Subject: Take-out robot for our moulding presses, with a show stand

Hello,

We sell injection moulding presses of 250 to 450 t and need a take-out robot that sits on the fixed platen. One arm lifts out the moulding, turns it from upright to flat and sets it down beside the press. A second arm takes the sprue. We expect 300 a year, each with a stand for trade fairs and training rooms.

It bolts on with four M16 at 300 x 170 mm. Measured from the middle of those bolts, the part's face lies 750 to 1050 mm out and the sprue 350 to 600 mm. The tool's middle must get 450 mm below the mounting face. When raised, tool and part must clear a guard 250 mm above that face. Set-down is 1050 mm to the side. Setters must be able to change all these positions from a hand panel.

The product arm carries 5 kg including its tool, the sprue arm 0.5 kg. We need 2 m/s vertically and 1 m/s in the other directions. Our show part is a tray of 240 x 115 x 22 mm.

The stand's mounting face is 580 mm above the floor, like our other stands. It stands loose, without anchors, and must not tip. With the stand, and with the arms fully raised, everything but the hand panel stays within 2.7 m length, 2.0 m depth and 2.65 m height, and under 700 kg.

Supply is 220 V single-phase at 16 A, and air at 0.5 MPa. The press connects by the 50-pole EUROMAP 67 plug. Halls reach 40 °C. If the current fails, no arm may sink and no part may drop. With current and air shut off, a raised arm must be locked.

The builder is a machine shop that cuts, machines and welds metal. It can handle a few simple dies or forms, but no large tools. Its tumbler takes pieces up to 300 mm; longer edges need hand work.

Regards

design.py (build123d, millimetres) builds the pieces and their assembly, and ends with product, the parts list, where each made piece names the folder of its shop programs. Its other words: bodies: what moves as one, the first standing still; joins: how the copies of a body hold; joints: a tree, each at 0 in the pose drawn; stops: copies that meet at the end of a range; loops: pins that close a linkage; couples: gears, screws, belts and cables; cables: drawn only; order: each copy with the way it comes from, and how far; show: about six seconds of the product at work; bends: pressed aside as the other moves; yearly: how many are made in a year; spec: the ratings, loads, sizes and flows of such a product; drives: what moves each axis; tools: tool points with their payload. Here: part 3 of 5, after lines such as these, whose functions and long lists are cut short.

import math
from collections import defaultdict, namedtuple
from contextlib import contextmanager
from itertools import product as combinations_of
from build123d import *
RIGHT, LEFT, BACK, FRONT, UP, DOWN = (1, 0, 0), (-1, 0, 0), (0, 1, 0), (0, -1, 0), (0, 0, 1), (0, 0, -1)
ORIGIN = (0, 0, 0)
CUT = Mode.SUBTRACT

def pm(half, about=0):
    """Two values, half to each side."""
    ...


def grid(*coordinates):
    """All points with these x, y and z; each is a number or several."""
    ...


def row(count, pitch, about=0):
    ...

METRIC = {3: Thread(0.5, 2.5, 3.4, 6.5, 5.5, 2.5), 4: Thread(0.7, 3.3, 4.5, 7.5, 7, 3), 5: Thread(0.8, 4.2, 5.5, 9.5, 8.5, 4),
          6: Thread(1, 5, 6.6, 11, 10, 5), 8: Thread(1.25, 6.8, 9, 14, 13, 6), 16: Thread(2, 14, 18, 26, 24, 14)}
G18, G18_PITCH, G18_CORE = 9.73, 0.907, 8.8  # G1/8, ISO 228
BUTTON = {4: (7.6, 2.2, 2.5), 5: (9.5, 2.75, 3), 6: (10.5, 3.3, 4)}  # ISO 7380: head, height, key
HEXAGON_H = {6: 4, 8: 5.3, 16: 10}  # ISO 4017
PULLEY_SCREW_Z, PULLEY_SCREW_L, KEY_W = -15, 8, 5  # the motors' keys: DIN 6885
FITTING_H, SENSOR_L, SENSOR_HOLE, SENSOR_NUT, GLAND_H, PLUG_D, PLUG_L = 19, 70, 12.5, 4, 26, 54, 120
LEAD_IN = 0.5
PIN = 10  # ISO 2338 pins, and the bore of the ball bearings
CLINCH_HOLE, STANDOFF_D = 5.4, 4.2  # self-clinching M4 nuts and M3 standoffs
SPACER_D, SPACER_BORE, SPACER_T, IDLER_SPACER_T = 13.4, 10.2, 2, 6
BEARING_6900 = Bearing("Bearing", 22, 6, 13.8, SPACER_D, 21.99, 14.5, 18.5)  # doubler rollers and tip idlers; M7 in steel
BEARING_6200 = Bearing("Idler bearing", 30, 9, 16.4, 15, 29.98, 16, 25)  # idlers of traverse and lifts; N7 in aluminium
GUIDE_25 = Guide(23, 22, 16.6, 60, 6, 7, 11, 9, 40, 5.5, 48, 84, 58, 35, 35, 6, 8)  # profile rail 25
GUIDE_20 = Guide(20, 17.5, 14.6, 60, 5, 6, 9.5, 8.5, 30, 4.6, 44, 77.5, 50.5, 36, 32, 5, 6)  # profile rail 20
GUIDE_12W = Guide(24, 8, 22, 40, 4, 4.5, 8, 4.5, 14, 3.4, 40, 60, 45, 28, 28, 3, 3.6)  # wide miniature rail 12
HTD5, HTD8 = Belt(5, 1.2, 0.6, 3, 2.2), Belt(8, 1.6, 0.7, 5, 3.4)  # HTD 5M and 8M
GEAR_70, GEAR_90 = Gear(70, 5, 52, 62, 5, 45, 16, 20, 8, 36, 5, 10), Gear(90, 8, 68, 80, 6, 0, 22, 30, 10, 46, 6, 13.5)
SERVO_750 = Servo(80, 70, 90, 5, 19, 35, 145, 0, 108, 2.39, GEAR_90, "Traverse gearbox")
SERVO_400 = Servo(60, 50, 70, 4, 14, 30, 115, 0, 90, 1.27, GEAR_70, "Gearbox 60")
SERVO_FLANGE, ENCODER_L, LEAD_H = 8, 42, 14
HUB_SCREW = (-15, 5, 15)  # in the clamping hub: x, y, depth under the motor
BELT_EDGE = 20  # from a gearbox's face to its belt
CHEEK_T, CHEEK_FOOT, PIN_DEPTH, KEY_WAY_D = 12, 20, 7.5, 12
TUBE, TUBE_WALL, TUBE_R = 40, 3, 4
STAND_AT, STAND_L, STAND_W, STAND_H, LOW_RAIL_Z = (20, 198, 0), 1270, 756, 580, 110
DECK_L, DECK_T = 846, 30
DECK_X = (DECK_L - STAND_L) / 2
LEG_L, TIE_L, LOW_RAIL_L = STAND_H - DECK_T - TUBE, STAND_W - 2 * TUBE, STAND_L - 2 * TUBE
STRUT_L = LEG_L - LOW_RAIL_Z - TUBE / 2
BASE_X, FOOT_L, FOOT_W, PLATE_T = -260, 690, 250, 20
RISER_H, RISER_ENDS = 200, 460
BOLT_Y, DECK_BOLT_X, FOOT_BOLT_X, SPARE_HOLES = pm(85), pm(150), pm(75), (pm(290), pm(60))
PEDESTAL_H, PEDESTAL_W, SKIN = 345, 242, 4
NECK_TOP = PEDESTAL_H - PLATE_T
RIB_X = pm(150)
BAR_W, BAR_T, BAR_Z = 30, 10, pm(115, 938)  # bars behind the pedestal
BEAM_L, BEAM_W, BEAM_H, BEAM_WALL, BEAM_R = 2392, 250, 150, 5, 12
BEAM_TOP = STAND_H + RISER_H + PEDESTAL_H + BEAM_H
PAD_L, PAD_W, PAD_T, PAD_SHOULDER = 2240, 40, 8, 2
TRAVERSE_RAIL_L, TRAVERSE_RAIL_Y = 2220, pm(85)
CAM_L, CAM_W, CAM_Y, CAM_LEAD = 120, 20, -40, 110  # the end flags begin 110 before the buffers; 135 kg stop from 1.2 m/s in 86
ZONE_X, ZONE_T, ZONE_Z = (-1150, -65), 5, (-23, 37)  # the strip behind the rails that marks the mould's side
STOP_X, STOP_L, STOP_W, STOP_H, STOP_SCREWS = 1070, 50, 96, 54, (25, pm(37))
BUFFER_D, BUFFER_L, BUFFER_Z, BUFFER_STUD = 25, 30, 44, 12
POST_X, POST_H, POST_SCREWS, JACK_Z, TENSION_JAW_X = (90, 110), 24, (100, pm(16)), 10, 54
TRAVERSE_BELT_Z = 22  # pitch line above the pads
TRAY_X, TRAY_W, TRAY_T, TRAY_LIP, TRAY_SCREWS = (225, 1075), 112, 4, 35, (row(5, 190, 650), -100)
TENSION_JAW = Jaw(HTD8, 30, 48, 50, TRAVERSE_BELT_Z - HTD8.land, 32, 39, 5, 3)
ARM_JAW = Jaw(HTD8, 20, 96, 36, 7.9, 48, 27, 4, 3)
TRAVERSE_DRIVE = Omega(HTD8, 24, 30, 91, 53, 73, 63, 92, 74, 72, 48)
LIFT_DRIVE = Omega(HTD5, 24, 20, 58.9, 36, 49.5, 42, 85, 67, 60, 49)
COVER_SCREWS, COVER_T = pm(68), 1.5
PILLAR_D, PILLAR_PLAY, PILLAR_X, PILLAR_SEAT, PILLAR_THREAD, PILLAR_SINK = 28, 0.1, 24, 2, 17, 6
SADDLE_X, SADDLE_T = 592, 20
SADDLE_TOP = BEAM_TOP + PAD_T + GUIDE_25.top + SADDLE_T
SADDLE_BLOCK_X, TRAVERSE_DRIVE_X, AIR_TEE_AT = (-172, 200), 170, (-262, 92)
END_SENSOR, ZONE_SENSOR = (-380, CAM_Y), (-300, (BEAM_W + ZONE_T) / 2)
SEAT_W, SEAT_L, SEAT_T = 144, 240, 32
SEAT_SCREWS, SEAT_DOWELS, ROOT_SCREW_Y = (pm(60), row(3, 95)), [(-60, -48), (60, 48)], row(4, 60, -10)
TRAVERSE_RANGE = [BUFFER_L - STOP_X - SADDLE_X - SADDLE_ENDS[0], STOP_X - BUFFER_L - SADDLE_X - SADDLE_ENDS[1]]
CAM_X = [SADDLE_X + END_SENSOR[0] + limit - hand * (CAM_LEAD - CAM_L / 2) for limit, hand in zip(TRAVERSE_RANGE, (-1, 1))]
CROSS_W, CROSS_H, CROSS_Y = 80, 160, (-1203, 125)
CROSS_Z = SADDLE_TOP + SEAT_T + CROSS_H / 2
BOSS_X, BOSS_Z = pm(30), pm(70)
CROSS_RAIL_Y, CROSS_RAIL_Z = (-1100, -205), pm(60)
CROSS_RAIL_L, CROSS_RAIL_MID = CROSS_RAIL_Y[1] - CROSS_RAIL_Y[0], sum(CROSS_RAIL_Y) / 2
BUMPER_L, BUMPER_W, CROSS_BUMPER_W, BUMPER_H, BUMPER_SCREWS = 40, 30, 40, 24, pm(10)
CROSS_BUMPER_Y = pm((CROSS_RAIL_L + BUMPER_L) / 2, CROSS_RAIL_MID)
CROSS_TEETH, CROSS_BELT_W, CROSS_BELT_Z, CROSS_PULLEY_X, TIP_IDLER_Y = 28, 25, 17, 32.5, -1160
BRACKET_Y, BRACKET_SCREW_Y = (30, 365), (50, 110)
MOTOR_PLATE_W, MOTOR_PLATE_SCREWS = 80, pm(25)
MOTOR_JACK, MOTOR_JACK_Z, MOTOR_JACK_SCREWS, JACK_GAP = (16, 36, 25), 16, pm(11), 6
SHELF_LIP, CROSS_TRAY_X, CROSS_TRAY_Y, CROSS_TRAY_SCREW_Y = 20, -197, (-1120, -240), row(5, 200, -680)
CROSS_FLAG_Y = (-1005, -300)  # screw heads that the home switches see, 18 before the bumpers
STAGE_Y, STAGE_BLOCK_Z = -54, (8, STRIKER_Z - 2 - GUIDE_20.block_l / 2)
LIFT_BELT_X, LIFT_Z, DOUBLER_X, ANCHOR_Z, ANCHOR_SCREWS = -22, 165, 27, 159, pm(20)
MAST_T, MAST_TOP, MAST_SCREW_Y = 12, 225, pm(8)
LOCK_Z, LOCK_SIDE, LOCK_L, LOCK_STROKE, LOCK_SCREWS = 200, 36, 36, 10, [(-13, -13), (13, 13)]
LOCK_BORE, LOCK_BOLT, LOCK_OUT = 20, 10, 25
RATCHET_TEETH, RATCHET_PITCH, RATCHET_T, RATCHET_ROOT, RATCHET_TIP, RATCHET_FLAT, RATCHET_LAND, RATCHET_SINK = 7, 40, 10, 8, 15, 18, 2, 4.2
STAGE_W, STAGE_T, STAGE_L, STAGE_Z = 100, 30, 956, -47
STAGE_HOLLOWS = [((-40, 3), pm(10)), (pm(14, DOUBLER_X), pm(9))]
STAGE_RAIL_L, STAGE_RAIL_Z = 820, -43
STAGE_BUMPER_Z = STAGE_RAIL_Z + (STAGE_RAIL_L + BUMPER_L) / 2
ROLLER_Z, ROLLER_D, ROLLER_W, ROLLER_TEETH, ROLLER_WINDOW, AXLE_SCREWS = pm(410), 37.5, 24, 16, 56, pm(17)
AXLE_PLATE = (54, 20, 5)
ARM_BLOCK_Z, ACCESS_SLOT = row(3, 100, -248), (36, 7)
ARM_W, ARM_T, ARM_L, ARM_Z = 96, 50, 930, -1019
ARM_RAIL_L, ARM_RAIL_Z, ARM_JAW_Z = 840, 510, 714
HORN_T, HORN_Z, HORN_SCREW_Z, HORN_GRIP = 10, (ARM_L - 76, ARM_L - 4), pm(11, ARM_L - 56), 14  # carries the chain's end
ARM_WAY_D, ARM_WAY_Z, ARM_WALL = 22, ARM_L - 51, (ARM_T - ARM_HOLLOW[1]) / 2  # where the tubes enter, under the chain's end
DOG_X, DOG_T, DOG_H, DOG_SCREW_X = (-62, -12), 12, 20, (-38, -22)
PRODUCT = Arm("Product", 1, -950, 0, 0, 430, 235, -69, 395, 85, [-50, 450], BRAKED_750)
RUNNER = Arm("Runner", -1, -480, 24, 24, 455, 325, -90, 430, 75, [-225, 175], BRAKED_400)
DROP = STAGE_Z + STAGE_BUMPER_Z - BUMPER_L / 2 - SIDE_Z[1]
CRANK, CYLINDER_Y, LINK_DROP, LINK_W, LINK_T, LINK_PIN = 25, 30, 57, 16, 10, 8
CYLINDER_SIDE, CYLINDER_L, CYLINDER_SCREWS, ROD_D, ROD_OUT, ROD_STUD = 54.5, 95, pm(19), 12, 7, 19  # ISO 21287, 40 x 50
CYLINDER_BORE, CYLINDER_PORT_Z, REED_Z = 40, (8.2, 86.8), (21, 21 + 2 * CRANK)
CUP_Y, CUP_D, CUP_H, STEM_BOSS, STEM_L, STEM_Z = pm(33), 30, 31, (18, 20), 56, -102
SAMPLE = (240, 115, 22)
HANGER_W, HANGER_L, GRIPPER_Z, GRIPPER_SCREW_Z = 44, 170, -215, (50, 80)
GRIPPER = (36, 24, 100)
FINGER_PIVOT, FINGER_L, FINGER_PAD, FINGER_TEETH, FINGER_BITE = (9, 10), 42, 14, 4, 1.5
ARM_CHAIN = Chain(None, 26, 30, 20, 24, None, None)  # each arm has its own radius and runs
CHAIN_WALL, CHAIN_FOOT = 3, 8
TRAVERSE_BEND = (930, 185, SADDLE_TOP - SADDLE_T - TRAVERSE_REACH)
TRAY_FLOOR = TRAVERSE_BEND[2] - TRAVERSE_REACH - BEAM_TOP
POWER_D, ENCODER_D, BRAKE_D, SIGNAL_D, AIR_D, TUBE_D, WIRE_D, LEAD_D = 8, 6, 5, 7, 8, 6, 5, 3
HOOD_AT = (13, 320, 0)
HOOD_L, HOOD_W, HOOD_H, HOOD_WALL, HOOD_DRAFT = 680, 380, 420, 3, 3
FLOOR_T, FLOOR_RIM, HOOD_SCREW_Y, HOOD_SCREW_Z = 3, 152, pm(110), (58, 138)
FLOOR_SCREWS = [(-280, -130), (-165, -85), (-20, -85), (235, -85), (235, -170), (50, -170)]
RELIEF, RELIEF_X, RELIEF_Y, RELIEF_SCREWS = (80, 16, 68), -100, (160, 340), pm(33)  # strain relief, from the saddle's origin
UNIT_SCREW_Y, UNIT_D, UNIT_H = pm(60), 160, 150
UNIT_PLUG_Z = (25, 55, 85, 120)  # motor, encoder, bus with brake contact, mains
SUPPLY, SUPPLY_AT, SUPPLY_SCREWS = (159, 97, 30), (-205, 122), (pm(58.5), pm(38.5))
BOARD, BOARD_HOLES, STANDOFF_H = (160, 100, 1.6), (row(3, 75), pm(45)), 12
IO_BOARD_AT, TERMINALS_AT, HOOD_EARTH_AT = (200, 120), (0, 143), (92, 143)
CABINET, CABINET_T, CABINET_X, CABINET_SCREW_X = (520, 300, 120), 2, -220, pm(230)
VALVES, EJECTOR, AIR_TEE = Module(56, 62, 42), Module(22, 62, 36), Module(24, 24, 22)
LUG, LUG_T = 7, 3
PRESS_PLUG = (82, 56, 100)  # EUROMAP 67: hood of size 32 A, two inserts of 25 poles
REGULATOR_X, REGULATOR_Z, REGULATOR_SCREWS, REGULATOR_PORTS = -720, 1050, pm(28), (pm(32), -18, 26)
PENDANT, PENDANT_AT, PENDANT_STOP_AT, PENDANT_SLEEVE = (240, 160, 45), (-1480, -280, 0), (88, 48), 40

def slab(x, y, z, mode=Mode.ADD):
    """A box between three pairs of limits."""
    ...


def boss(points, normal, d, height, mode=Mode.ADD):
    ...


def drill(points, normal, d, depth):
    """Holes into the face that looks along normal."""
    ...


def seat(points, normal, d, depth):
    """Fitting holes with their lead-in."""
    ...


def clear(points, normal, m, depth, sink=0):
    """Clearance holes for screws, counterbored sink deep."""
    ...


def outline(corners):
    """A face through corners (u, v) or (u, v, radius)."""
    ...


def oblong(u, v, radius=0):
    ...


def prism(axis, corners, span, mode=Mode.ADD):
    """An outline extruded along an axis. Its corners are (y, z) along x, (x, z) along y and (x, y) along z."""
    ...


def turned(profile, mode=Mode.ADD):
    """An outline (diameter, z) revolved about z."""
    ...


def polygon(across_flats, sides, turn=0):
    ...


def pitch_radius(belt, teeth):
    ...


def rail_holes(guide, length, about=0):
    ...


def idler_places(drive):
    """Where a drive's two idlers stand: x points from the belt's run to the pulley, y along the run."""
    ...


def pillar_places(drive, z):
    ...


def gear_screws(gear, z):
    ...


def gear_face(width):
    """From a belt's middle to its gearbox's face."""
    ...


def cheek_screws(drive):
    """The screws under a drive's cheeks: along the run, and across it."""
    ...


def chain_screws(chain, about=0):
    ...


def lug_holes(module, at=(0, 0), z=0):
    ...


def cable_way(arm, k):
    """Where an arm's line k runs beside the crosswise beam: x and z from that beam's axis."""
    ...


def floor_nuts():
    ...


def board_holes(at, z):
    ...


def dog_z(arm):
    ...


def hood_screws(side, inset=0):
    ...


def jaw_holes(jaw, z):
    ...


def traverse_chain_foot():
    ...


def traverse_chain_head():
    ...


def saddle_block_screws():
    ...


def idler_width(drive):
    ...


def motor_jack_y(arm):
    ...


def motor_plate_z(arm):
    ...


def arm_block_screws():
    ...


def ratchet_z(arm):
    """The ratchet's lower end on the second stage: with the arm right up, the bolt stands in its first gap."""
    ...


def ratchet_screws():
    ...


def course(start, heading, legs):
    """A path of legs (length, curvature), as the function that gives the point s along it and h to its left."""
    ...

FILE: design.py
def make_pulley(belt, teeth, width, gear=GEAR_70):
    """z = 0 is the gearbox's face."""
    radius, near, far = pitch_radius(belt, teeth) - belt.land, 1 - BELT_EDGE, -1 - BELT_EDGE - width
    with BuildPart() as pulley:
        with BuildSketch(Plane.XY.offset(far)):
            Circle(radius)
            with PolarLocations(radius, teeth, start_angle=180 / teeth):
                SlotOverall(2 * belt.deep, belt.groove, mode=CUT)
        extrude(amount=near - far)
        boss(grid(0, 0, (near, far - 1.5)), UP, round(2 * radius + 5), 1.5)
        hub = gear.key_top + PULLEY_SCREW_L
        boss([(0, 0, near)], UP, 2 * hub, -near - gear.shoulder)
        seat([(0, 0, -gear.shoulder)], UP, gear.shaft, -far)
        slab((0, gear.key_top + 0.3), pm(gear.key_w / 2), (far - 2, 0), CUT)  # DIN 6885
        drill([(hub, 0, PULLEY_SCREW_Z)], RIGHT, 4, hub)
    return pulley.part


def chain_holes(chain, hand):
    """The tapped holes in the end bracket of the fixed (-1) or the moving run (1)."""
    return grid(chain.end / 2 - (chain.moving if hand > 0 else chain.fixed), chain_screws(chain), hand * (chain.radius + chain.height / 2 + CHAIN_FOOT))


def make_chain_bracket(chain, hand):
    holes, side = chain_holes(chain, hand), chain.width / 2
    x, _, face = holes[0]
    with BuildPart() as bracket:
        slab(pm(chain.end / 2, x), pm(side), (face, hand * (chain.radius - chain.height / 2)))
        slab(pm(chain.end / 2, x), pm(side - CHAIN_WALL), (face - hand * CHAIN_FOOT, 0), CUT)
        drill(holes, (0, 0, hand), 4, CHAIN_FOOT)
    return bracket.part


def make_energy_chain(chain, hand):
    """The links and one end bracket. It bends toward +x; the fixed run lies at -z."""
    legs = [(chain.fixed - chain.end, 0), (math.pi * chain.radius, 1 / chain.radius), (chain.moving - chain.end, 0)]
    point, total = course((chain.end - chain.fixed, -chain.radius), 0, legs), sum(length for length, _ in legs)
    links, edge, side = round(total / chain.pitch), chain.height / 2, chain.width / 2
    pitch = total / links
    pins = [k * pitch for k in range(links)]
    rim = [(0, edge)] + [(s + u, h) for s in pins[1:] for u, h in ((-2, edge), (0, edge * 0.6), (2, edge))] + [(total, edge)]
    band = Face(Wire.make_polygon([point(s, h) for s, h in rim] + [point(s, -h) for s, h in rim[::-1]]),
                [Pos(point(s, 0)) * Wire.make_circle(edge / 5) for s in pins[1:]])
    bars = [outline([point(s + u * pitch, way * h) for u, h in ((0.2, edge - 3.5), (0.8, edge - 3.5), (0.8, edge - 0.5), (0.2, edge - 0.5))])
            for s in pins for way in (-1, 1)]
    with BuildPart() as carrier:
        prism("y", band, (-side, CHAIN_WALL - side))
        prism("y", band, (side - CHAIN_WALL, side))
        extrude([Plane.XZ * bar for bar in bars], amount=side - 1, both=True)
        add(make_chain_bracket(chain, hand))
    return carrier.part


def arm_chain(arm):
    """The moving run gives up a millimetre of links for each that the first stage rises: it has 488 for 430, the runner's 451 for 431."""
    horn_top = ARM_Z + 2 * arm.up + arm.trim + HORN_Z[1]
    return ARM_CHAIN._replace(radius=arm.bend_r, fixed=arm.bend_z - MAST_TOP + ARM_CHAIN.end, moving=arm.bend_z - horn_top + ARM_CHAIN.end)


# ================================================================ bought: servos and gearboxes
def servo_screws(servo, z):
    step = pm(servo.circle / 2 / math.sqrt(2))
    return grid(step, step, z)


def servo_leads(servo):
    """Along the motor: the glands for power, encoder and, if it has one, brake."""
    return [servo.length - ENCODER_L - servo.brake - 16, servo.length - 18] + [servo.length - 34] * bool(servo.brake)


def make_servo_case(servo):
    """z = 0 is the flange's face; the shaft points to -z, the leads to +x."""
    half, cap = servo.frame / 2, servo.length - ENCODER_L
    with BuildPart() as case:
        prism("z", polygon(servo.frame - 4, 8, 22.5), (cap, servo.length))  # encoder cap
        chamfer(case.edges().group_by(Axis.Z)[-1], 4)
        prism("z", polygon(servo.frame - 2, 8, 22.5), (SERVO_FLANGE, cap - servo.brake))  # stator
        if servo.brake:
            boss([(0, 0, cap - servo.brake)], UP, servo.frame - 3, servo.brake)
        prism("z", oblong(pm(half), pm(half), 5), (0, SERVO_FLANGE))
        boss([ORIGIN], DOWN, servo.pilot - 0.04, 3)
        boss(grid(half - 5, 0, servo_leads(servo)), RIGHT, 13, LEAD_H + 5)
        clear(servo_screws(servo, SERVO_FLANGE), UP, servo.screw, SERVO_FLANGE)
        boss([(0, 0, -3)], UP, servo.shaft + 1.1, cap + 13.1, CUT)
        boss([(0, 0, 15)], UP, half + 1, cap - servo.brake - 30, CUT)
    return case.part


def make_servo_rotor(servo):
    cap = servo.length - ENCODER_L
    with BuildPart() as rotor:
        boss([ORIGIN], DOWN, servo.shaft, servo.shaft_l)
        boss([(0, 0, -3)], UP, servo.shaft + 1, cap + 13)
        boss([(0, 0, 15.05)], UP, servo.frame / 2, cap - servo.brake - 30.1)  # magnets
        slab((0, servo.shaft / 2 + 2), pm(KEY_W / 2), (2 - servo.shaft_l, -8))
    return rotor.part


def hub_screw(servo):
    return HUB_SCREW[0], HUB_SCREW[1], servo.box_l - HUB_SCREW[2]


def make_gearbox_case(servo):
    """z = 0 is the face that seats; the output points to -z."""
    gear = servo.gear
    with BuildPart() as case:
        turned([(0, -5), (gear.pilot - 1, -5), (gear.pilot - 0.04, -4.5), (gear.pilot - 0.04, 0), (gear.d, 0), (gear.d, servo.box_l - 25), (0, servo.box_l - 25)])
        half = max(servo.frame, gear.d + 2) / 2
        prism("z", oblong(pm(half), pm(half), 6), (servo.box_l - 25, servo.box_l))  # motor adapter
        turned([(0, -5), (gear.neck + 0.1, -5), (gear.neck + 0.1, 18), (50, 18), (50, 42), (12.1, 42), (12.1, 48), (45, 48), (45, servo.box_l - 3.5),
                (servo.pilot, servo.box_l - 3.5), (servo.pilot, servo.box_l), (0, servo.box_l)], CUT)
        drill(gear_screws(gear, 0), DOWN, gear.screw, 10)
        drill(servo_screws(servo, servo.box_l), UP, servo.screw, 10)
        boss([hub_screw(servo)], BACK, 10, half, CUT)  # way in for the key
    return case.part


def make_gearbox_output(gear):
    with BuildPart() as carrier:
        turned([(0, -gear.reach), (gear.shaft - 1, -gear.reach), (gear.shaft, LEAD_IN - gear.reach), (gear.shaft, -gear.shoulder), (gear.neck, -gear.shoulder),
                (gear.neck, 18.05), (49, 18.05), (49, 41.95), (13, 41.95), (13, 27), (0, 27)])
        slab((0, gear.key_top), pm(gear.key_w / 2), (2 - gear.reach, -gear.shoulder - 1))
    return carrier.part


def make_gearbox_input(servo):
    with BuildPart() as sun:
        turned([(0, 28), (12, 28), (12, 48.05), (44, 48.05), (44, servo.box_l - 5), (0, servo.box_l - 5)])
        drill([(0, 0, servo.box_l)], UP, servo.shaft, servo.shaft_l)
        slab((0, servo.shaft / 2 + 2.2), pm(KEY_W / 2), (servo.box_l - servo.shaft_l, servo.box_l), CUT)
        slab((-22, 0), pm(0.75), (servo.box_l - servo.shaft_l, servo.box_l), CUT)  # slit of the clamping hub
        boss([hub_screw(servo)], BACK, 9, 22, CUT)
        clear([hub_screw(servo)], BACK, 5, HUB_SCREW[1])
        drill([hub_screw(servo)], BACK, 5, 30)
    return sun.part

# ================================================================ bought: pneumatics
def make_wrist_cylinder():
    """z = 0 is its rear face; the rod comes out at +z and the ports face +x."""
    half = CYLINDER_SIDE / 2
    with BuildPart() as body:
        prism("z", oblong(pm(half), pm(half), 5), (0, CYLINDER_L))
        boss([(0, 0, 14)], UP, CYLINDER_BORE, 2 * CRANK + 14, CUT)
        drill([(0, 0, CYLINDER_L)], UP, ROD_D + 0.1, 20)
        drill(grid(CYLINDER_SCREWS, CYLINDER_SCREWS, 0), DOWN, 6, 12)
        drill(grid(half, 0, CYLINDER_PORT_Z), RIGHT, G18, 7.5)
        drill(grid(half, 0, CYLINDER_PORT_Z), RIGHT, 3, half - 11)
        boss([(12, 0, CYLINDER_PORT_Z[0])], UP, 2, CYLINDER_PORT_Z[1] - CYLINDER_PORT_Z[0], CUT)
        slab(pm(2.5), (half - 4, half), (0, CYLINDER_L), CUT)  # groove for the reed switches
        slab(pm(3.2), (half - 4.5, half - 1.5), (0, CYLINDER_L), CUT)
    return body.part


def make_wrist_piston():
    shoulder = CYLINDER_L + ROD_OUT
    with BuildPart() as rod:
        turned([(0, 14), (CYLINDER_BORE - 0.1, 14), (CYLINDER_BORE - 0.1, 28), (ROD_D, 28), (ROD_D, shoulder),
                (10, shoulder), (10, shoulder + ROD_STUD), (0, shoulder + ROD_STUD)])
    return rod.part


def make_reed_switch():
    """Lies along x in the cylinder's T-groove; z = 0 is the cylinder's side."""
    with BuildPart() as switch:
        slab(pm(10), pm(3.2), (-4.5, -1.5))
        slab(pm(10), pm(2.5), (-1.5, 0))
        slab(pm(10), pm(6), (0, 8))
    return switch.part


def make_lock_cylinder():
    """z = 0 is the face that seats; the bolt comes out at -z."""
    with BuildPart() as body:
        prism("z", oblong(pm(LOCK_SIDE / 2), pm(LOCK_SIDE / 2), 3), (0, LOCK_L))
        boss([(0, 0, 12)], UP, LOCK_BORE, LOCK_STROKE + 8, CUT)
        drill([ORIGIN], DOWN, LOCK_BOLT + 0.1, 12)
        clear([(z, y, LOCK_L) for y, z in LOCK_SCREWS], UP, 3, LOCK_L)
        boss([(LOCK_SIDE / 2, 0, 8)], RIGHT, 10, 12)  # push-in port
    return body.part


def make_lock_bolt():
    with BuildPart() as bolt:
        turned([(0, -LOCK_OUT), (LOCK_BOLT - 1, -LOCK_OUT), (LOCK_BOLT, LEAD_IN - LOCK_OUT), (LOCK_BOLT, 12 + LOCK_STROKE),
                (LOCK_BORE - 0.1, 12 + LOCK_STROKE), (LOCK_BORE - 0.1, 20 + LOCK_STROKE), (0, 20 + LOCK_STROKE)])
    return bolt.part


def finger_teeth(hand):
    """A finger's pad from its tip upward: barbs that bite into the sprue and point against its weight."""
    pitch = FINGER_PAD / FINGER_TEETH
    barbs = [(x, k * pitch + z - FINGER_L) for k in range(FINGER_TEETH) for x, z in ((0, 0), (0, 0.5), (hand * FINGER_BITE, 0.5))]
    return barbs + [(0, FINGER_PAD - FINGER_L)]


def make_gripper_body():
    """z = 0 is its lower end, where the fingers come out."""
    width, thick, height = GRIPPER
    with BuildPart() as body:
        prism("z", oblong(pm(width / 2), pm(thick / 2), 2), (0, height))
        slab((0, width / 2), pm(5.1), (0, 24), CUT)
        boss([(FINGER_PIVOT[0], -6, FINGER_PIVOT[1])], BACK, 5, 12)
        prism("y", [(-14, 0), (-14, 15 - FINGER_L), (-5, -FINGER_L), *finger_teeth(-1), (-5, 20 - FINGER_L), (-5, 0)], pm(5))  # fixed finger
        clear(grid(0, thick / 2, GRIPPER_SCREW_Z), BACK, 5, thick)
        boss(grid(pm(9), 0, height), UP, 10, 12)  # push-in ports
    return body.part


def make_gripper_finger():
    with BuildPart() as finger:
        prism("y", [(14, 15, 4), (14, 15 - FINGER_L), (5, -FINGER_L), *finger_teeth(1), (4, 20 - FINGER_L), (4, 15, 4)], pm(5))
        drill([(FINGER_PIVOT[0], 5, FINGER_PIVOT[1])], BACK, 5.1, 10)
    return finger.part


def make_push_in_fitting(thread, length, hexagon, bore):
    with BuildPart() as fitting:
        prism("z", polygon(hexagon, 6), (0, 4))
        turned([(0, -length), (thread, -length), (thread, 0), (11.8, 0), (11.8, 16.5), (9, 16.5), (9, 17.5), (11.8, 17.5), (11.8, FITTING_H), (0, FITTING_H)])
        drill([(0, 0, FITTING_H)], UP, 6, 17)
        drill([(0, 0, FITTING_H)], UP, bore, FITTING_H + length)
    return fitting.part


def make_suction_cup():
    with BuildPart() as cup:
        prism("z", polygon(14, 6), (-5, 0))
        turned([(0, 7.5), (G18, 7.5), (G18, -5), (13, -5), (13, -11), (27.6, -16), (27.6, -18), (17, -23), (CUP_D, 0.6 - CUP_H), (CUP_D, -CUP_H),
                (CUP_D - 3, -CUP_H), (13, -23), (23, -17), (9, -12), (0, -12)])
        drill([(0, 0, 7.5)], UP, 3.5, 20)
    return cup.part


def make_sample():
    """The moulded tray that the tool holds; z = 0 is the face under the cups."""
    length, width, height = SAMPLE
    with BuildPart() as tray:
        prism("z", oblong(pm(length / 2), pm(width / 2), 4), (2 - height, 2))
        prism("z", oblong(pm(length / 2 - 9), pm(width / 2 - 9), 3), (0, 2), CUT)
        prism("z", oblong(pm(length / 2 - 2.5), pm(width / 2 - 2.5), 2), (2 - height, -2.5), CUT)
    return tray.part


def make_air_regulator():
    """Filter, regulator and gauge on their bracket; z = 0 is the bracket's back, y is up."""
    x, y, z = REGULATOR_PORTS
    with BuildPart() as unit:
        slab(pm(36), pm(12), (0, LUG_T))
        slab(pm(20), pm(22, y), (LUG_T, 48))
        boss([(0, y - 22, z)], FRONT, 36, 55)
        boss([(0, y + 22, z)], BACK, 28, 18)
        boss([(0, y, 48)], UP, 38, 18)
        boss([(x[0], y, z)], RIGHT, 15, x[1] - x[0])
        clear(grid(REGULATOR_SCREWS, 0, LUG_T), UP, 6, LUG_T)
    return unit.part


# ================================================================ bought: electrics
def make_module(module, poles):
    """A switch, filter, terminal or valve unit with its two lugs, divided into its poles or stations."""
    length, width, height = module
    with BuildPart() as unit:
        slab(pm(length / 2), pm(width / 2), (0, height * 0.6))
        for x in row(poles, length / poles):
            prism("z", oblong(pm(length / poles / 2 - 0.5, x), pm(width / 2 - 6), 1), (height * 0.6, height))
        slab(pm(8), pm(width / 2 + 2 * LUG), (0, LUG_T))
        clear(lug_holes(module), DOWN, 4, LUG_T)
    return unit.part


def make_shelf_unit(width, fins):
    """A servo drive or the motion controller: its plugs face +y."""
    with BuildPart() as unit:
        slab(pm(width / 2), pm(UNIT_D / 2), (0, UNIT_H))
        for x in row(fins, (width - 6) / fins):
            slab(pm((width - 6) / fins / 2 - 1.5, x), (-UNIT_D / 2, 2 * fins - UNIT_D / 2), (8, UNIT_H - 8), CUT)
        for z in UNIT_PLUG_Z:
            slab(pm(14), (UNIT_D / 2, UNIT_D / 2 + LEAD_H), pm(10, z))
        drill(grid(0, UNIT_SCREW_Y, 0), DOWN, 4, 10)
    return unit.part


def make_power_supply():
    length, width, height = SUPPLY
    with BuildPart() as supply:
        slab(pm(length / 2), pm(width / 2), (0, height))
        slab((length / 2 - 17, length / 2), pm(width / 2 - 2), (18, height), CUT)  # terminals
        drill(grid(*SUPPLY_SCREWS, 0), DOWN, 3, 4)
    return supply.part


def make_proximity_switch():
    """z = 0 is its sensing face."""
    with BuildPart() as switch:
        turned([(0, 0), (10.5, 0), (12, 1), (12, SENSOR_L - 6), (9, SENSOR_L - 6), (7, SENSOR_L), (0, SENSOR_L)])
    return switch.part


def make_stop_button():
    """z = 0 is the panel's face."""
    with BuildPart() as button:
        turned([(0, -40), (21, -40), (21, -10), (22, -10), (22, 0), (30, 0), (30, 10), (20, 10), (20, 18), (40, 18), (40, 26), (30, 32), (0, 33)])
    return button.part


def make_pendant():
    length, width, height = PENDANT
    with BuildPart() as pendant:
        prism("z", oblong(pm(length / 2), pm(width / 2), 20), (0, height))
        fillet(pendant.edges().group_by(Axis.Z)[-1], 8)
        slab((-100, 54), pm(43), (height - 2, height), CUT)  # screen
        boss(grid((74, 98), row(4, 20, -22), height), UP, 14, 1.5)  # jog keys
        prism("x", oblong(pm(35), pm(9, height / 2), 6), (-length / 2 - 6, -length / 2))  # enabling switch, under the hand that holds it
        boss([(0, width / 2, height / 2)], BACK, 16, PENDANT_SLEEVE)  # cable sleeve
    return pendant.part


def make_pendant_stop():
    with BuildPart() as button:
        turned([(0, 0), (28, 0), (28, 5), (18, 5), (18, 11), (32, 11), (32, 18), (24, 22), (0, 23)])
    return button.part


def make_gate_socket():
    """z = 0 is the cabinet's outer face."""
    with BuildPart() as socket:
        prism("z", polygon(24, 6), (0, 5))
        turned([(0, -9), (20, -9), (20, 5), (15, 5), (15, 16), (12, 16), (12, 8), (0, 8)])  # M12, IEC 61076-2-101
    return socket.part


def make_cable_gland():
    with BuildPart() as gland:
        prism("z", polygon(24, 6), (0, 5))
        prism("z", polygon(24, 6), (9, 20))
        turned([(0, -9), (20, -9), (20, 20), (22, 20), (16, GLAND_H), (0, GLAND_H)])
        drill([(0, 0, GLAND_H)], UP, 13, GLAND_H + 9)
    return gland.part


def make_grommet(d, wall, lip):
    with BuildPart() as grommet:
        turned([(d - lip, -3), (d + lip, -3), (d + lip, 0), (d, 0), (d, wall), (d + lip, wall), (d + lip, wall + 3), (d - lip, wall + 3)])
    return grommet.part


def make_strain_relief():
    length, width, height = RELIEF
    with BuildPart() as block:
        prism("z", oblong(pm(length / 2), pm(width / 2), 3), (0, height))
        for arm, (k, d) in combinations_of((PRODUCT, RUNNER), enumerate((POWER_D, ENCODER_D, BRAKE_D, SIGNAL_D))):
            x, z = cable_way(arm, k)
            drill([(x - RELIEF_X, width / 2, z + CROSS_Z - SADDLE_TOP - FLOOR_T)], BACK, d, width)
        drill(grid(RELIEF_SCREWS, 0, 0), DOWN, 4, 11)
    return block.part


def make_air_coupling():
    """z = 0 is where its hose enters."""
    with BuildPart() as nipple:
        turned([(10, 0), (18, 0), (18, 24), (12, 24), (12, 32), (9.5, 33), (9.5, 36), (12, 37), (12, 39), (10, 40), (10, 44), (7.2, 44), (7.2, 18), (10, 18)])
    return nipple.part


def make_cable_plug(poles, pole_d, across):
    """z = 0 is where its cable enters."""
    with BuildPart() as plug:
        turned([(0, 0), (24, 0), (30, 25), (PLUG_D, 45), (PLUG_D, 85), (44, 85), (44, PLUG_L), (38, PLUG_L), (38, 90), (0, 90)])
        boss([(x, y, 90) for x, y in polygon(across, poles)], UP, pole_d, 25)
    return plug.part


def make_press_plug():
    """z = 0 is where its cable enters."""
    length, width, height = PRESS_PLUG
    poles = [(x, middle + y, height - 16) for middle in pm(12) for y, count in zip(row(3, 4.5), (9, 7, 9)) for x in row(count, 5.5)]
    with BuildPart() as plug:
        prism("z", oblong(pm(length / 2), pm(width / 2), 6), (GLAND_H, height))
        chamfer(plug.edges().group_by(Axis.Z)[0], 4)
        prism("z", polygon(27, 6), (0, GLAND_H))
        boss(grid(-length / 2 - 5, pm(14), height - 12), RIGHT, 6, length + 10)  # pegs for the socket's levers
        prism("z", oblong(pm(length / 2 - 4), pm(width / 2 - 4), 3), (height - 16, height), CUT)
        boss(poles, UP, 1.6, 12)
    return plug.part


# ================================================================ bought: fasteners and bearings
def shank(m, length):
    lead = min(0.12 * m, 0.6)
    return [(0, -length), (m - 2 * lead, -length), (m, lead - length), (m, 0)]


def make_cap_screw(m, length):
    head = METRIC[m].head
    with BuildPart() as screw:
        turned(shank(m, length) + [(head, 0), (head, 0.9 * m), (head - 0.2 * m, m), (0, m)])
        prism("z", polygon(METRIC[m].key, 6), (0.45 * m, m), CUT)
    return screw.part


def make_button_screw(m, length):
    head, height, key = BUTTON[m]
    with BuildPart() as screw:
        turned(shank(m, length) + [(head, 0), (head, 0.15 * height), (0.9 * head, 0.4 * height), (0.7 * head, 0.75 * height), (0.46 * head, height), (0, height)])
        prism("z", polygon(key, 6), (0.4 * height, height), CUT)
    return screw.part


def make_hex_bolt(m, length):
    with BuildPart() as bolt:
        turned(shank(m, length) + [(0, 0)])
        prism("z", polygon(METRIC[m].head, 6), (0, HEXAGON_H[m]))
    return bolt.part


def make_set_screw(m, length):
    with BuildPart() as screw:
        turned(shank(m, length) + [(0, 0)])
        prism("z", polygon(m / 2, 6), (-m / 2, 0), CUT)
    return screw.part


def make_nut(m, across_flats, height):
    with BuildPart() as nut:
        prism("z", polygon(across_flats, 6), (0, height))
        drill([ORIGIN], DOWN, m, height)
    return nut.part


def make_dowel(d, length):
    with BuildPart() as pin:
        boss([ORIGIN], UP, d, length)
        chamfer(pin.edges().filter_by(GeomType.CIRCLE), d / 10)
    return pin.part


def make_clinch_nut():
    with BuildPart() as nut:
        turned([(4, -0.9), (CLINCH_HOLE, -0.9), (CLINCH_HOLE, 0), (7.9, 0), (7.9, 2), (4, 2)])
    return nut.part


def make_ring(bore, d, width):
    with BuildPart() as ring:
        turned([(bore, 0), (d, 0), (d, width), (bore, width)])
    return ring.part


def make_outer_ring(bearing):
    return make_ring(bearing.ring + 0.1, bearing.d, bearing.width)


def make_inner_ring(bearing):
    return make_ring(PIN, bearing.ring, bearing.width)


# ================================================================ where the pieces go, in the order of assembly
# Every screw on the saddle and beyond, and on the stops and belt tensioners, is set with medium thread locker; it is listed as no join
# Belt clamps and tensioners go in slack, and are tightened once their belt is threaded; the order shows each screw only once
# Belt tensions, which keep the slack run taut at the drive's peak: traverse 950 N, product lift 1000, runner lift 550, crosswise 600, doublers 300
PLACES, BODIES = defaultdict(list), defaultdict(list)
ORDER, JOINS, JOINTS, COUPLES, DRIVES, STOPS, BENDS, CABLES = [], [], [], [], [], [], [], []
BENCHES = [ORDER]


def listed(vector):
    return [round(value, 4) + 0.0 for value in vector]


class Frame:
    """Coordinates on a body. The runner arm's are mirrored in y; a piece is still placed rigidly, by its z and x."""

    def __init__(self, body, origin=ORIGIN, axes=(RIGHT, BACK, UP)):
        self.body, self.origin, self.axes = body, Vector(origin), [Vector(axis) for axis in axes]

    def way(self, v):
        return sum((axis * value for axis, value in zip(self.axes, v)), Vector())

    def point(self, p=ORIGIN):
        return self.origin + self.way(p)

    def on(self, body):
        return Frame(body, self.origin, self.axes)

    def right_handed(self):
        x, _, z = self.axes
        return Frame(self.body, self.origin, (x, z.cross(x), z))

    def at(self, p=ORIGIN, z=UP, x=None):
        z = Vector(z)
        x = Vector(x or (BACK if abs(z.X) > 0.5 else RIGHT))
        return Frame(self.body, self.point(p), [self.way(x), self.way(z.cross(x)), self.way(z)])

    def way_in(self, way, travel, then):
        if then:
            return {"path": [listed(self.way(way) * travel), listed(self.way(then))]}
        return {"from": listed(self.way(way)), "travel": travel} if BENCHES[-1] else {}

    def put(self, piece, points=ORIGIN, z=UP, x=None, way=None, travel=60, together=False, threaded=False, then=None):
        """One step of assembly: copies of a piece, which come from way, or else along their z, and before that from then. Gives their names."""
        names = []
        for p in points if isinstance(points, list) else [points]:
            place = self.at(p, z, x)
            PLACES[piece].append(Plane(place.origin, place.axes[0], place.axes[2]).location)
            names.append(f"{piece}-{len(PLACES[piece])}")
        BODIES[self.body] += names
        if together:
            BENCHES[-1][-1]["put"] += names
        elif threaded:
            BENCHES[-1].append({"put": names[:], "in_place": "threaded"})
        else:
            BENCHES[-1].append({"put": names[:], **self.way_in(way or z, travel, then)})
        return names if isinstance(points, list) else names[0]

    def screw(self, m, length, points, z=UP, kind="Cap screw", then=None):
        return self.put(f"{kind} M{m}x{length}", points, z, travel=length + 2, then=then)

    def button(self, m, length, points, z=UP):
        return self.screw(m, length, points, z, "Button screw")

    @contextmanager
    def group(self, name, way, travel, then=None):
        """What is put meanwhile is built aside, and then comes in as one."""
        BENCHES.append([])
        yield
        steps = BENCHES.pop()
        BENCHES[-1] += [{"group": name, "steps": steps}, {"put": ["@" + name], **self.way_in(way, travel, then)}]

    def joint(self, name, kind, axis=UP, body=None, **more):
        """A joint at this frame's origin; gives the frame on the body that it moves."""
        JOINTS.append({"name": name, "type": kind, "on": self.body, "moves": body or name, "at": listed(self.origin), "axis": listed(self.way(axis)), **more})
        return self.on(body or name)


def join(how, *pairs):
    JOINS.extend([a, b, how] for a, b in pairs)


def weld_to(copy, others):
    join("weld", *((other, copy) for other in others))


def fit_nuts(frame, sheet, points, z):
    join("press", *((nut, sheet) for nut in frame.put("Clinch nut", points, z, travel=5)))


def fit_earth_stud(frame, sheet, t):
    """Gives the frame in which the lead ends; its ring lug is not drawn"""
    join("press", (frame.put("Earth stud", way=DOWN), sheet))
    frame.put("Earth nut", (0, 0, t), travel=14)
    return frame.at((0, 0, t + 2.5))


def fit_rail(frame, piece, guide, length, screw_length):
    frame.put(piece)
    frame.screw(guide.screw, screw_length, grid(rail_holes(guide, length), 0, guide.height - guide.sink))


def fit_bumper(frame, piece="Crosswise bumper"):
    bumper = frame.put(piece)
    frame.screw(5, 25, grid(BUMPER_SCREWS, 0, BUMPER_H - 8))
    return bumper


def fit_module(frame, piece, module):
    unit = frame.put(piece)
    frame.screw(4, 8, lug_holes(module, z=LUG_T))
    return unit


def fit_sensor(frame, out, wall):
    """A proximity switch between two nuts; its face stands out of the wall."""
    frame.put("Proximity switch", travel=out + wall + 2)
    frame.put("Switch nut", (0, 0, out + wall), travel=SENSOR_L - out - wall + 2)
    frame.put("Switch nut", (0, 0, out), DOWN, travel=out + 2)
    return frame


def fit_standoffs(frame, sheet, at):
    join("press", *((standoff, sheet) for standoff in frame.put("Standoff", board_holes(at, 0), way=DOWN, travel=STANDOFF_H + 2)))


def fit_board(frame, piece):
    frame.put(piece, (0, 0, STANDOFF_H))
    frame.screw(3, 8, board_holes((0, 0), STANDOFF_H + BOARD[2]))


def fit_roller(frame, name, piece, bearing, sleeve, width, way, travel=60):
    """A roller that turns about the frame's z. Its two bearings are pressed in by their outer rings, with a sleeve between the inner ones."""
    turning = frame.joint(name, "hinge")
    with frame.group(name, way, travel):
        roller = turning.put(piece)
        for hand in (-1, 1):
            place = (0, 0, hand * (width / 2 - bearing.width)), (0, 0, hand)
            join("press", (turning.put(bearing.piece + " outer ring", *place, travel=10), roller))
            frame.put(bearing.piece + " inner ring", *place, together=True)
            if hand < 0:
                frame.put(sleeve, travel=width)
    return roller


def fit_servo(frame, name, motor, servo, pulley_piece, leads):
    """Gearbox, pulley and motor on the face z = 0 of a plate. Gives the pulley, the motor's two parts and the motor's frame."""
    shaft, rotor = frame.joint(name + " pulley", "hinge"), frame.joint(name + " rotor", "hinge")
    gear = servo.gear
    frame.put(servo.gearbox + " case")
    output = shaft.put(servo.gearbox + " output", together=True)
    sun = rotor.put(servo.gearbox + " input", together=True)
    frame.screw(gear.screw, 20, gear_screws(gear, -CHEEK_T), DOWN)
    pulley = shaft.put(pulley_piece, way=DOWN)
    shaft.screw(4, PULLEY_SCREW_L, (gear.key_top + PULLEY_SCREW_L, 0, PULLEY_SCREW_Z), RIGHT, "Set screw")
    flange = frame.at((0, 0, servo.box_l), UP, leads)
    parts = [flange.put(motor + " case"), rotor.put(motor + " rotor", (0, 0, servo.box_l), together=True)]
    flange.screw(servo.screw, 16, servo_screws(servo, SERVO_FLANGE))
    rotor.right_handed().put("Cap screw M5x16", hub_screw(servo), BACK)
    join("clamp", (sun, parts[1]))
    COUPLES.append({"follows": rotor.body, "drive": shaft.body, "ratio": gear.ratio, "between": [sun, output], "unit": True})
    return pulley, parts, flange


def rate(joint, parts, servo, belt, teeth, limit=3):
    """3000 rpm through a gearbox of 90 % efficiency. The motor gives three times its torque at the peak; limit is what its drive allows, for the belt's sake."""
    force = servo.torque * servo.gear.ratio * 0.9 * 1000 / pitch_radius(belt, teeth)
    speed = 3000 / 60 / servo.gear.ratio * belt.pitch * teeth
    DRIVES.append({"joint": joint, "by": parts, "rated": int(force), "peak": int(limit * force), "speed": speed, "brake": bool(servo.brake)})


def axle_length(drive):
    """It is shut in between the blind holes of the two cheeks."""
    return int(2 * (gear_face(drive.width) - CHEEK_T + PIN_DEPTH - 0.5))


def fit_omega(frame, name, kind, drive, sleeve, motor, servo, leads):
    """A drive between two cheeks, on the pulley's axis in the belt's middle plane. Gives its wheels, the motor's parts and the motor's frame."""
    inner, places = gear_face(drive.width) - CHEEK_T, idler_places(drive)
    with frame.group(name + " drive", RIGHT, 80):
        frame.put(kind + " motor cheek", (0, 0, inner))
        if drive is LIFT_DRIVE:
            frame.put("Cheek pillar", pillar_places(drive, inner + PILLAR_SEAT), DOWN)
            frame.screw(6, 20, pillar_places(drive, inner + CHEEK_T))
        pulley, parts, flange = fit_servo(frame.at((0, 0, inner + CHEEK_T)), name, motor, servo, kind + " pulley", leads)
        frame.put(kind + " axle", grid(*places, -axle_length(drive) / 2), way=DOWN)
        frame.put("Idler spacer", grid(*places, inner - IDLER_SPACER_T / 2), way=DOWN)
        idlers = [fit_roller(frame.at(p), f"{name} idler {k}", kind + " idler", BEARING_6200, sleeve, idler_width(drive), DOWN)
                  for k, p in enumerate(grid(*places, 0), 1)]
        frame.put("Idler spacer", grid(*places, IDLER_SPACER_T / 2 - inner), way=DOWN)
        frame.put(kind + " outer cheek", (0, 0, -inner), DOWN)
        if drive is LIFT_DRIVE:
            frame.screw(6, 20, pillar_places(drive, PILLAR_SINK - CHEEK_T - inner), DOWN)
    return (pulley, idlers), parts, flange


def thread_omega(frame, run_frame, name, kind, wheels):
    pulley, idlers = wheels
    run, bight = run_frame.put(kind + " belt run", threaded=True), frame.put(kind + " belt bight", together=True)
    for k, idler in enumerate(idlers, 1):
        COUPLES.append({"follows": f"{name} idler {k}", "drive": name, "between": [idler, run], "friction": True})
    COUPLES.append({"follows": name + " pulley", "drive": name + " idler 1", "between": [pulley, idlers[0]], "belt": bight, "crossed": True})
    return run


def fit_chain(frame, piece, other_body):
    frame.put(piece, threaded=True)
    frame.on(other_body).put(piece + " bracket", together=True)


# ---- stand, riser, pedestal and traverse beam: MIG fillet welds
world = Frame("frame")
stand = world.at(STAND_AT)
leg_x, leg_y = row(3, (STAND_L - TUBE) / 2), pm((STAND_W - TUBE) / 2)
stand_sides = list(zip(("Stand", "Stand back"), leg_y))
with world.group("stand", UP, 100):
    deck = stand.put("Stand deck", (DECK_X, 0, STAND_H - DECK_T))
    top_rails = [stand.put(kind + " top rail", (0, y, LEG_L + TUBE / 2), RIGHT, way=DOWN) for kind, y in stand_sides]
    top_ties = stand.put("Stand tie", grid(leg_x, 0, LEG_L + TUBE / 2), BACK, way=DOWN)
    legs = [stand.put(kind + " leg", (x, y, LEG_L / 2), way=DOWN) for x in leg_x[::2] for kind, y in stand_sides]
    struts = stand.put("Stand strut", grid(0, leg_y, LEG_L - STRUT_L / 2), way=DOWN)
    low_rails = [stand.put(kind + " low rail", (0, y, LOW_RAIL_Z), RIGHT, way=DOWN, travel=150) for kind, y in stand_sides]
    low_ties = stand.put("Stand tie", grid(leg_x, 0, LOW_RAIL_Z), BACK, way=DOWN, travel=150)
weld_to(deck, top_rails)
for k, (top_rail, low_rail, strut) in enumerate(zip(top_rails, low_rails, struts)):
    weld_to(top_rail, top_ties + legs[k::2] + [strut])
    weld_to(low_rail, legs[k::2] + [strut, low_ties[1]])
for k, low_tie in enumerate(low_ties[::2]):
    weld_to(low_tie, legs[2 * k:2 * k + 2])

riser, pedestal, beam = world.at((BASE_X, 0, STAND_H)), world.at((BASE_X, 0, STAND_H + RISER_H)), world.at((0, 0, BEAM_TOP))
beam_ends = [beam.at((hand * STOP_X, 0, PAD_T), UP, (hand, 0, 0)) for hand in (-1, 1)]
with world.group("base", UP, 100):
    with world.group("pedestal", UP, 100):
        foot = pedestal.put("Pedestal foot")
        ribs = pedestal.put("Pedestal rib", grid(RIB_X, 0, PEDESTAL_H / 2), RIGHT, way=UP)
        crown = pedestal.put("Pedestal crown", (0, 0, NECK_TOP))
        flares = [pedestal.put("Short flare", way=FRONT, travel=FOOT_W), pedestal.put("Long flare", way=FRONT, travel=FOOT_W)]
        sides = [pedestal.put("Pedestal side", (0, hand * (PEDESTAL_W - SKIN) / 2, 0), way=(0, hand, 0)) for hand in (-1, 1)]
        weld_to(foot, ribs + flares + sides)
        weld_to(crown, ribs + flares + sides)
        weld_to(sides[0], flares)
        weld_to(sides[1], flares + world.put("Cabinet bar", grid(CABINET_X, PEDESTAL_W / 2, BAR_Z), BACK)
                + world.put("Regulator bar", grid(REGULATOR_X, PEDESTAL_W / 2, REGULATOR_Z), BACK))
        weld_to(beam.put("Traverse beam"), [
            crown, *(beam.put("Beam closure", (hand * BEAM_L / 2, 0, -BEAM_H / 2), (hand, 0, 0)) for hand in (-1, 1)),
            *beam.put("Rail pad", grid(0, TRAVERSE_RAIL_Y, 0)), *(end.put("End pad") for end in beam_ends),
            *beam.put("Switch flag", grid(CAM_X, CAM_Y, 0)), beam.put("Zone flag", (0, BEAM_W / 2, 0), way=BACK)])
    with world.group("riser", DOWN, 100):
        sole = riser.put("Riser plate")
        web = riser.put("Riser web", (0, 0, RISER_H / 2), BACK, way=UP)
        riser_ends = [riser.put("Riser end", (hand * RISER_ENDS / 2, 0, RISER_H / 2), (hand, 0, 0)) for hand in (-1, 1)]
        weld_to(web, riser_ends)
        weld_to(sole, riser_ends + [web])
        weld_to(riser.put("Riser plate", (0, 0, RISER_H - PLATE_T)), riser_ends + [web])
    for bolt_y in BOLT_Y:
        riser.screw(16, 40, grid(FOOT_BOLT_X, bolt_y, RISER_H - PLATE_T), DOWN, then=(0, 2 * bolt_y, 0))
for bolt_y in BOLT_Y:
    riser.screw(16, 45, grid(DECK_BOLT_X, bolt_y, PLATE_T), kind="Hexagon bolt", then=(0, 2 * bolt_y, 0))

# ---- traverse
saddle = world.at((SADDLE_X, 0, SADDLE_TOP)).joint("traverse", "slide", RIGHT, "saddle", range=TRAVERSE_RANGE)
for rail_y in TRAVERSE_RAIL_Y:
    fit_rail(beam.at((0, rail_y, PAD_T)), "Traverse rail", GUIDE_25, TRAVERSE_RAIL_L, 20)
traverse_drive = saddle.at((TRAVERSE_DRIVE_X, 0, TRAVERSE_DRIVE.seat), BACK, UP)
with saddle.group("saddle", RIGHT, 1050):
    saddle_plate = saddle.put("Saddle plate")
    saddle.put("Guide block 25", grid(SADDLE_BLOCK_X, TRAVERSE_RAIL_Y, -SADDLE_T - GUIDE_25.top), way=DOWN)
    saddle.screw(6, 20, grid(*saddle_block_screws(), -7))
    traverse_wheels, traverse_parts, traverse_motor = fit_omega(traverse_drive, "traverse", "Traverse", TRAVERSE_DRIVE, "Traverse sleeve", "Traverse servo", SERVO_750, RIGHT)
    traverse_drive.screw(6, 35, grid(CHEEK_FOOT - TRAVERSE_DRIVE.seat, *cheek_screws(TRAVERSE_DRIVE)), RIGHT)
    traverse_sensors = [fit_sensor(saddle.at((*at, -SADDLE_T - out)), out, SADDLE_T)
                        for at, out in ((END_SENSOR, GUIDE_25.top - 2), (ZONE_SENSOR, PAD_T + GUIDE_25.top - ZONE_Z[1] - 2))]
rate("traverse", traverse_parts, SERVO_750, HTD8, TRAVERSE_DRIVE.teeth, limit=2)
for end in beam_ends:
    end.put("Tension post", (sum(POST_X) / 2, 0, 0))
    end.screw(6, 25, grid(*POST_SCREWS, POST_H - 6.5))
    end.put("Tension slider", (TENSION_JAW_X, 0, TENSION_JAW.thick))
    end.put("Lock nut", (POST_X[0], 0, JACK_Z), LEFT, way=UP)
    end.screw(8, 50, (POST_X[1], 0, JACK_Z), RIGHT, "Hexagon bolt")
traverse_run = thread_omega(traverse_drive, beam.at((0, 0, PAD_T + TRAVERSE_BELT_Z), BACK, UP), "traverse", "Traverse", traverse_wheels)
for end, limit in zip(beam_ends, TRAVERSE_RANGE):
    belt_back = end.at((TENSION_JAW_X, 0, TRAVERSE_BELT_Z + HTD8.back))
    join("clamp", (belt_back.put("Tension cap"), traverse_run))
    belt_back.button(5, 16, jaw_holes(TENSION_JAW, TENSION_JAW.cap))
    end.put("Stop block")
    end.screw(8, 50, grid(*STOP_SCREWS, STOP_H - 13))
    STOPS.append({"joint": "traverse", "at": limit, "between": [saddle_plate, end.put("Traverse buffer", (0, 0, BUFFER_Z), LEFT, travel=20)]})
saddle.put("Traverse drive cover", (TRAVERSE_DRIVE_X, 0, 0), travel=150)
traverse_drive.button(4, 8, grid(TRAVERSE_DRIVE.nose + COVER_T, COVER_SCREWS, cheek_screws(TRAVERSE_DRIVE)[1]), RIGHT)
fit_module(saddle.at((*AIR_TEE_AT, 0)), "Air distributor", AIR_TEE)
beam.put("Traverse tray", way=BACK)
beam.button(5, 12, grid(TRAY_SCREWS[0], BEAM_W / 2 + TRAY_T, TRAY_SCREWS[1]), BACK)
traverse_bend = world.on("saddle").at(TRAVERSE_BEND)
fit_chain(traverse_bend, "Traverse chain", "frame")
beam.button(4, 12, grid(*traverse_chain_foot(), TRAY_FLOOR - TRAY_T), DOWN)
saddle.screw(4, 20, grid(*traverse_chain_head(), -8))
hood = saddle.at(HOOD_AT)
with hood.group("hood floor", UP, 3, then=(0, 300, 0)):
    hood_floor = hood.put("Hood floor")
    fit_nuts(hood, hood_floor, floor_nuts(), DOWN)
    fit_standoffs(hood, hood_floor, IO_BOARD_AT)
    for hand in (-1, 1):
        rim_nuts, outward = hood_screws(hand, HOOD_WALL + FLOOR_T)
        fit_nuts(hood, hood_floor, rim_nuts, -outward)
    saddle.put("Strain relief", grid(RELIEF_X, RELIEF_Y, FLOOR_T))
    saddle.button(4, 12, grid([RELIEF_X + x for x in RELIEF_SCREWS], RELIEF_Y, 0), DOWN)
hood.button(6, 12, [(x, y, FLOOR_T) for x, y in FLOOR_SCREWS])

# ---- crosswise beam and its two drives
cross = saddle.at((0, 0, CROSS_Z - SADDLE_TOP))
with saddle.group("crosswise beam", UP, 200):
    cross.put("Crosswise beam")
    saddle.put("Beam seat", way=DOWN)
    saddle.screw(8, 35, grid(BOSS_X, ROOT_SCREW_Y, 8.1), DOWN)
    for rail_z in CROSS_RAIL_Z:
        fit_rail(cross.at((CROSS_W / 2, CROSS_RAIL_MID, rail_z), RIGHT), "Crosswise rail", GUIDE_20, CROSS_RAIL_L, 20)
    root_bumpers = [fit_bumper(cross.at((CROSS_W / 2, CROSS_BUMPER_Y[1], z), RIGHT)) for z in CROSS_RAIL_Z]
    cross.button(6, 10, grid(BOSS_X[1], CROSS_FLAG_Y, CROSS_H / 2))
    cross.put("Crosswise tray", (0, 0, -CROSS_H / 2), way=DOWN)
    cross.button(5, 12, grid(BOSS_X[0], CROSS_TRAY_SCREW_Y, -CROSS_H / 2 - TRAY_T), DOWN)
    cross.put("Drive bracket", (-CROSS_W / 2, 0, 0), way=LEFT)
    cross.screw(8, 30, grid(-CROSS_W / 2 - CHEEK_T, BRACKET_SCREW_Y, BOSS_Z), LEFT)
join("press", *((pin, saddle_plate) for pin in saddle.put("Pin 10x50", [(x, y, 1 - SADDLE_T) for x, y in SEAT_DOWELS])))

saddle.screw(8, 40, grid(*SEAT_SCREWS, SEAT_T - 9))


def fit_crosswise_drive(arm):
    name = arm.name.lower() + " cross"
    face = cross.at((CROSS_PULLEY_X, arm.pulley_y, motor_plate_z(arm) + CHEEK_T / 2))
    with cross.group(name + " drive", UP, 350):
        face.put("Motor plate", (0, 0, -CHEEK_T))
        pulley, parts, flange = fit_servo(face, name, "Crosswise servo", SERVO_400, "Crosswise pulley", LEFT)
    cross.screw(6, 25, grid(-CROSS_W / 2 - CHEEK_T, [arm.pulley_y + y for y in MOTOR_PLATE_SCREWS], motor_plate_z(arm)), LEFT)
    jack, half = cross.at((-CROSS_W / 2, motor_jack_y(arm), motor_plate_z(arm)), RIGHT), MOTOR_JACK[0] / 2
    with cross.group(name + " jack", UP, 120):
        jack.put("Motor jack")
        jack.put("Jack nut", (-half, 0, MOTOR_JACK_Z), LEFT)
        jack.screw(6, 35, (half + JACK_GAP - 35, 0, MOTOR_JACK_Z), LEFT, "Hexagon bolt")
    jack.screw(6, 25, grid(0, MOTOR_JACK_SCREWS, -CHEEK_T), DOWN)
    rate(name, parts, SERVO_400, HTD5, CROSS_TEETH)
    return pulley, flange


def fit_telescope(arm, carriage):
    """First and second stage with the doubler, built on the bench and lowered into the carriage's blocks."""
    name = arm.name.lower()
    travel = [-DROP - arm.up, arm.rise - arm.up]  # of the first stage; the tool goes twice as far
    stage = carriage.at((0, STAGE_Y, STAGE_Z + arm.up)).joint(name + " lift", "slide", UP, name + " first stage", range=travel)
    tube = carriage.on(stage.body).at((0, 0, ARM_Z + 2 * arm.up + arm.trim)).joint(name + " telescope", "slide", UP, name + " second stage", range=travel)
    with carriage.group(name + " telescope", UP, 1400):
        stage.put(arm.name + " first stage")
        fit_rail(stage.at((-STAGE_W / 2, 0, STAGE_RAIL_Z), LEFT, UP), "First stage rail", GUIDE_20, STAGE_RAIL_L, 20)
        bumper = fit_bumper(stage.at((-STAGE_W / 2, 0, STAGE_BUMPER_Z), LEFT, UP), "Rail bumper")
        stage.put("Guide block 12 wide", grid(LIFT_BELT_X, STAGE_T / 2 + GUIDE_12W.top, ARM_BLOCK_Z), FRONT, UP, way=BACK)
        screw_x, screw_z = arm_block_screws()
        stage.put("Cap screw M3x8", grid(screw_x, STAGE_HOLLOWS[0][1][1], screw_z), FRONT)
        with carriage.group(name + " second stage", DOWN, 500):
            tube.put(arm.name + " second stage")
            ratchet = tube.at((-ARM_W / 2, 0, ratchet_z(arm)), LEFT, UP)
            ratchet.put("Lock ratchet")
            ratchet.screw(4, 8, grid(ratchet_screws(), 0, RATCHET_ROOT - RATCHET_SINK))
            tube.put("Arm grommet", (arm.bend_x + arm.bend_r, ARM_T / 2 - ARM_WALL, ARM_WAY_Z), BACK, travel=20)
            fit_rail(tube.at((LIFT_BELT_X, -ARM_T / 2, ARM_RAIL_Z), FRONT, UP), "Second stage rail", GUIDE_12W, ARM_RAIL_L, 10)
            jaw = tube.at((DOUBLER_X, -ARM_T / 2 - ARM_JAW.thick, ARM_JAW_Z - arm.trim), FRONT, UP)
            plate = jaw.put("Doubler plate")
            jaw.put("Doubler cap", (0, 0, HTD8.land + HTD8.back))
            jaw.button(4, 20, jaw_holes(ARM_JAW, HTD8.land + HTD8.back + ARM_JAW.cap))
        rollers = []
        for z, which in zip(ROLLER_Z, ("lower", "upper")):
            axis = stage.at((DOUBLER_X, 0, z), RIGHT, UP)
            rollers.append(fit_roller(axis, f"{name} {which} roller", "Doubler roller", BEARING_6900, "Lift sleeve", ROLLER_W, BACK))
            axis.put("Bearing spacer", (0, 0, -(ROLLER_W + SPACER_T) / 2), way=BACK)
            with axis.group(f"{name} {which} axle", UP, 60):
                flange, axle = axis.put("Axle plate", (0, 0, STAGE_W / 2 - DOUBLER_X)), axis.put("Roller axle", (0, 0, ROLLER_W / 2))
            join("weld", (flange, axle))  # plug weld
            axis.screw(5, 12, grid(AXLE_SCREWS, 0, STAGE_W / 2 - DOUBLER_X + AXLE_PLATE[2]))
        belt = stage.put("Doubler belt", (DOUBLER_X, 0, ROLLER_Z[0]), RIGHT, UP, threaded=True)
    dog = tube.put("Stop dog", (0, ARM_T / 2, dog_z(arm)), BACK)
    tube.screw(5, 18, grid(DOG_SCREW_X, ARM_T / 2 + DOG_T, dog_z(arm)), BACK)
    # The doubler belt is clamped to the carriage and to the second stage, and runs round the rollers as the first stage moves.
    COUPLES.append({"follows": name + " telescope", "drive": name + " lift", "ratio": 1, "between": [plate, belt]})
    COUPLES.append({"follows": name + " upper roller", "drive": name + " lower roller", "between": rollers[::-1], "belt": belt})
    BENDS.append([belt, plate])
    return stage, tube, travel, bumper, dog, belt


Fitted = namedtuple("Fitted", "carriage stage tube lift_motor cross_motor pulley cross_bend arm_bend sensors lock face clamp buffer")
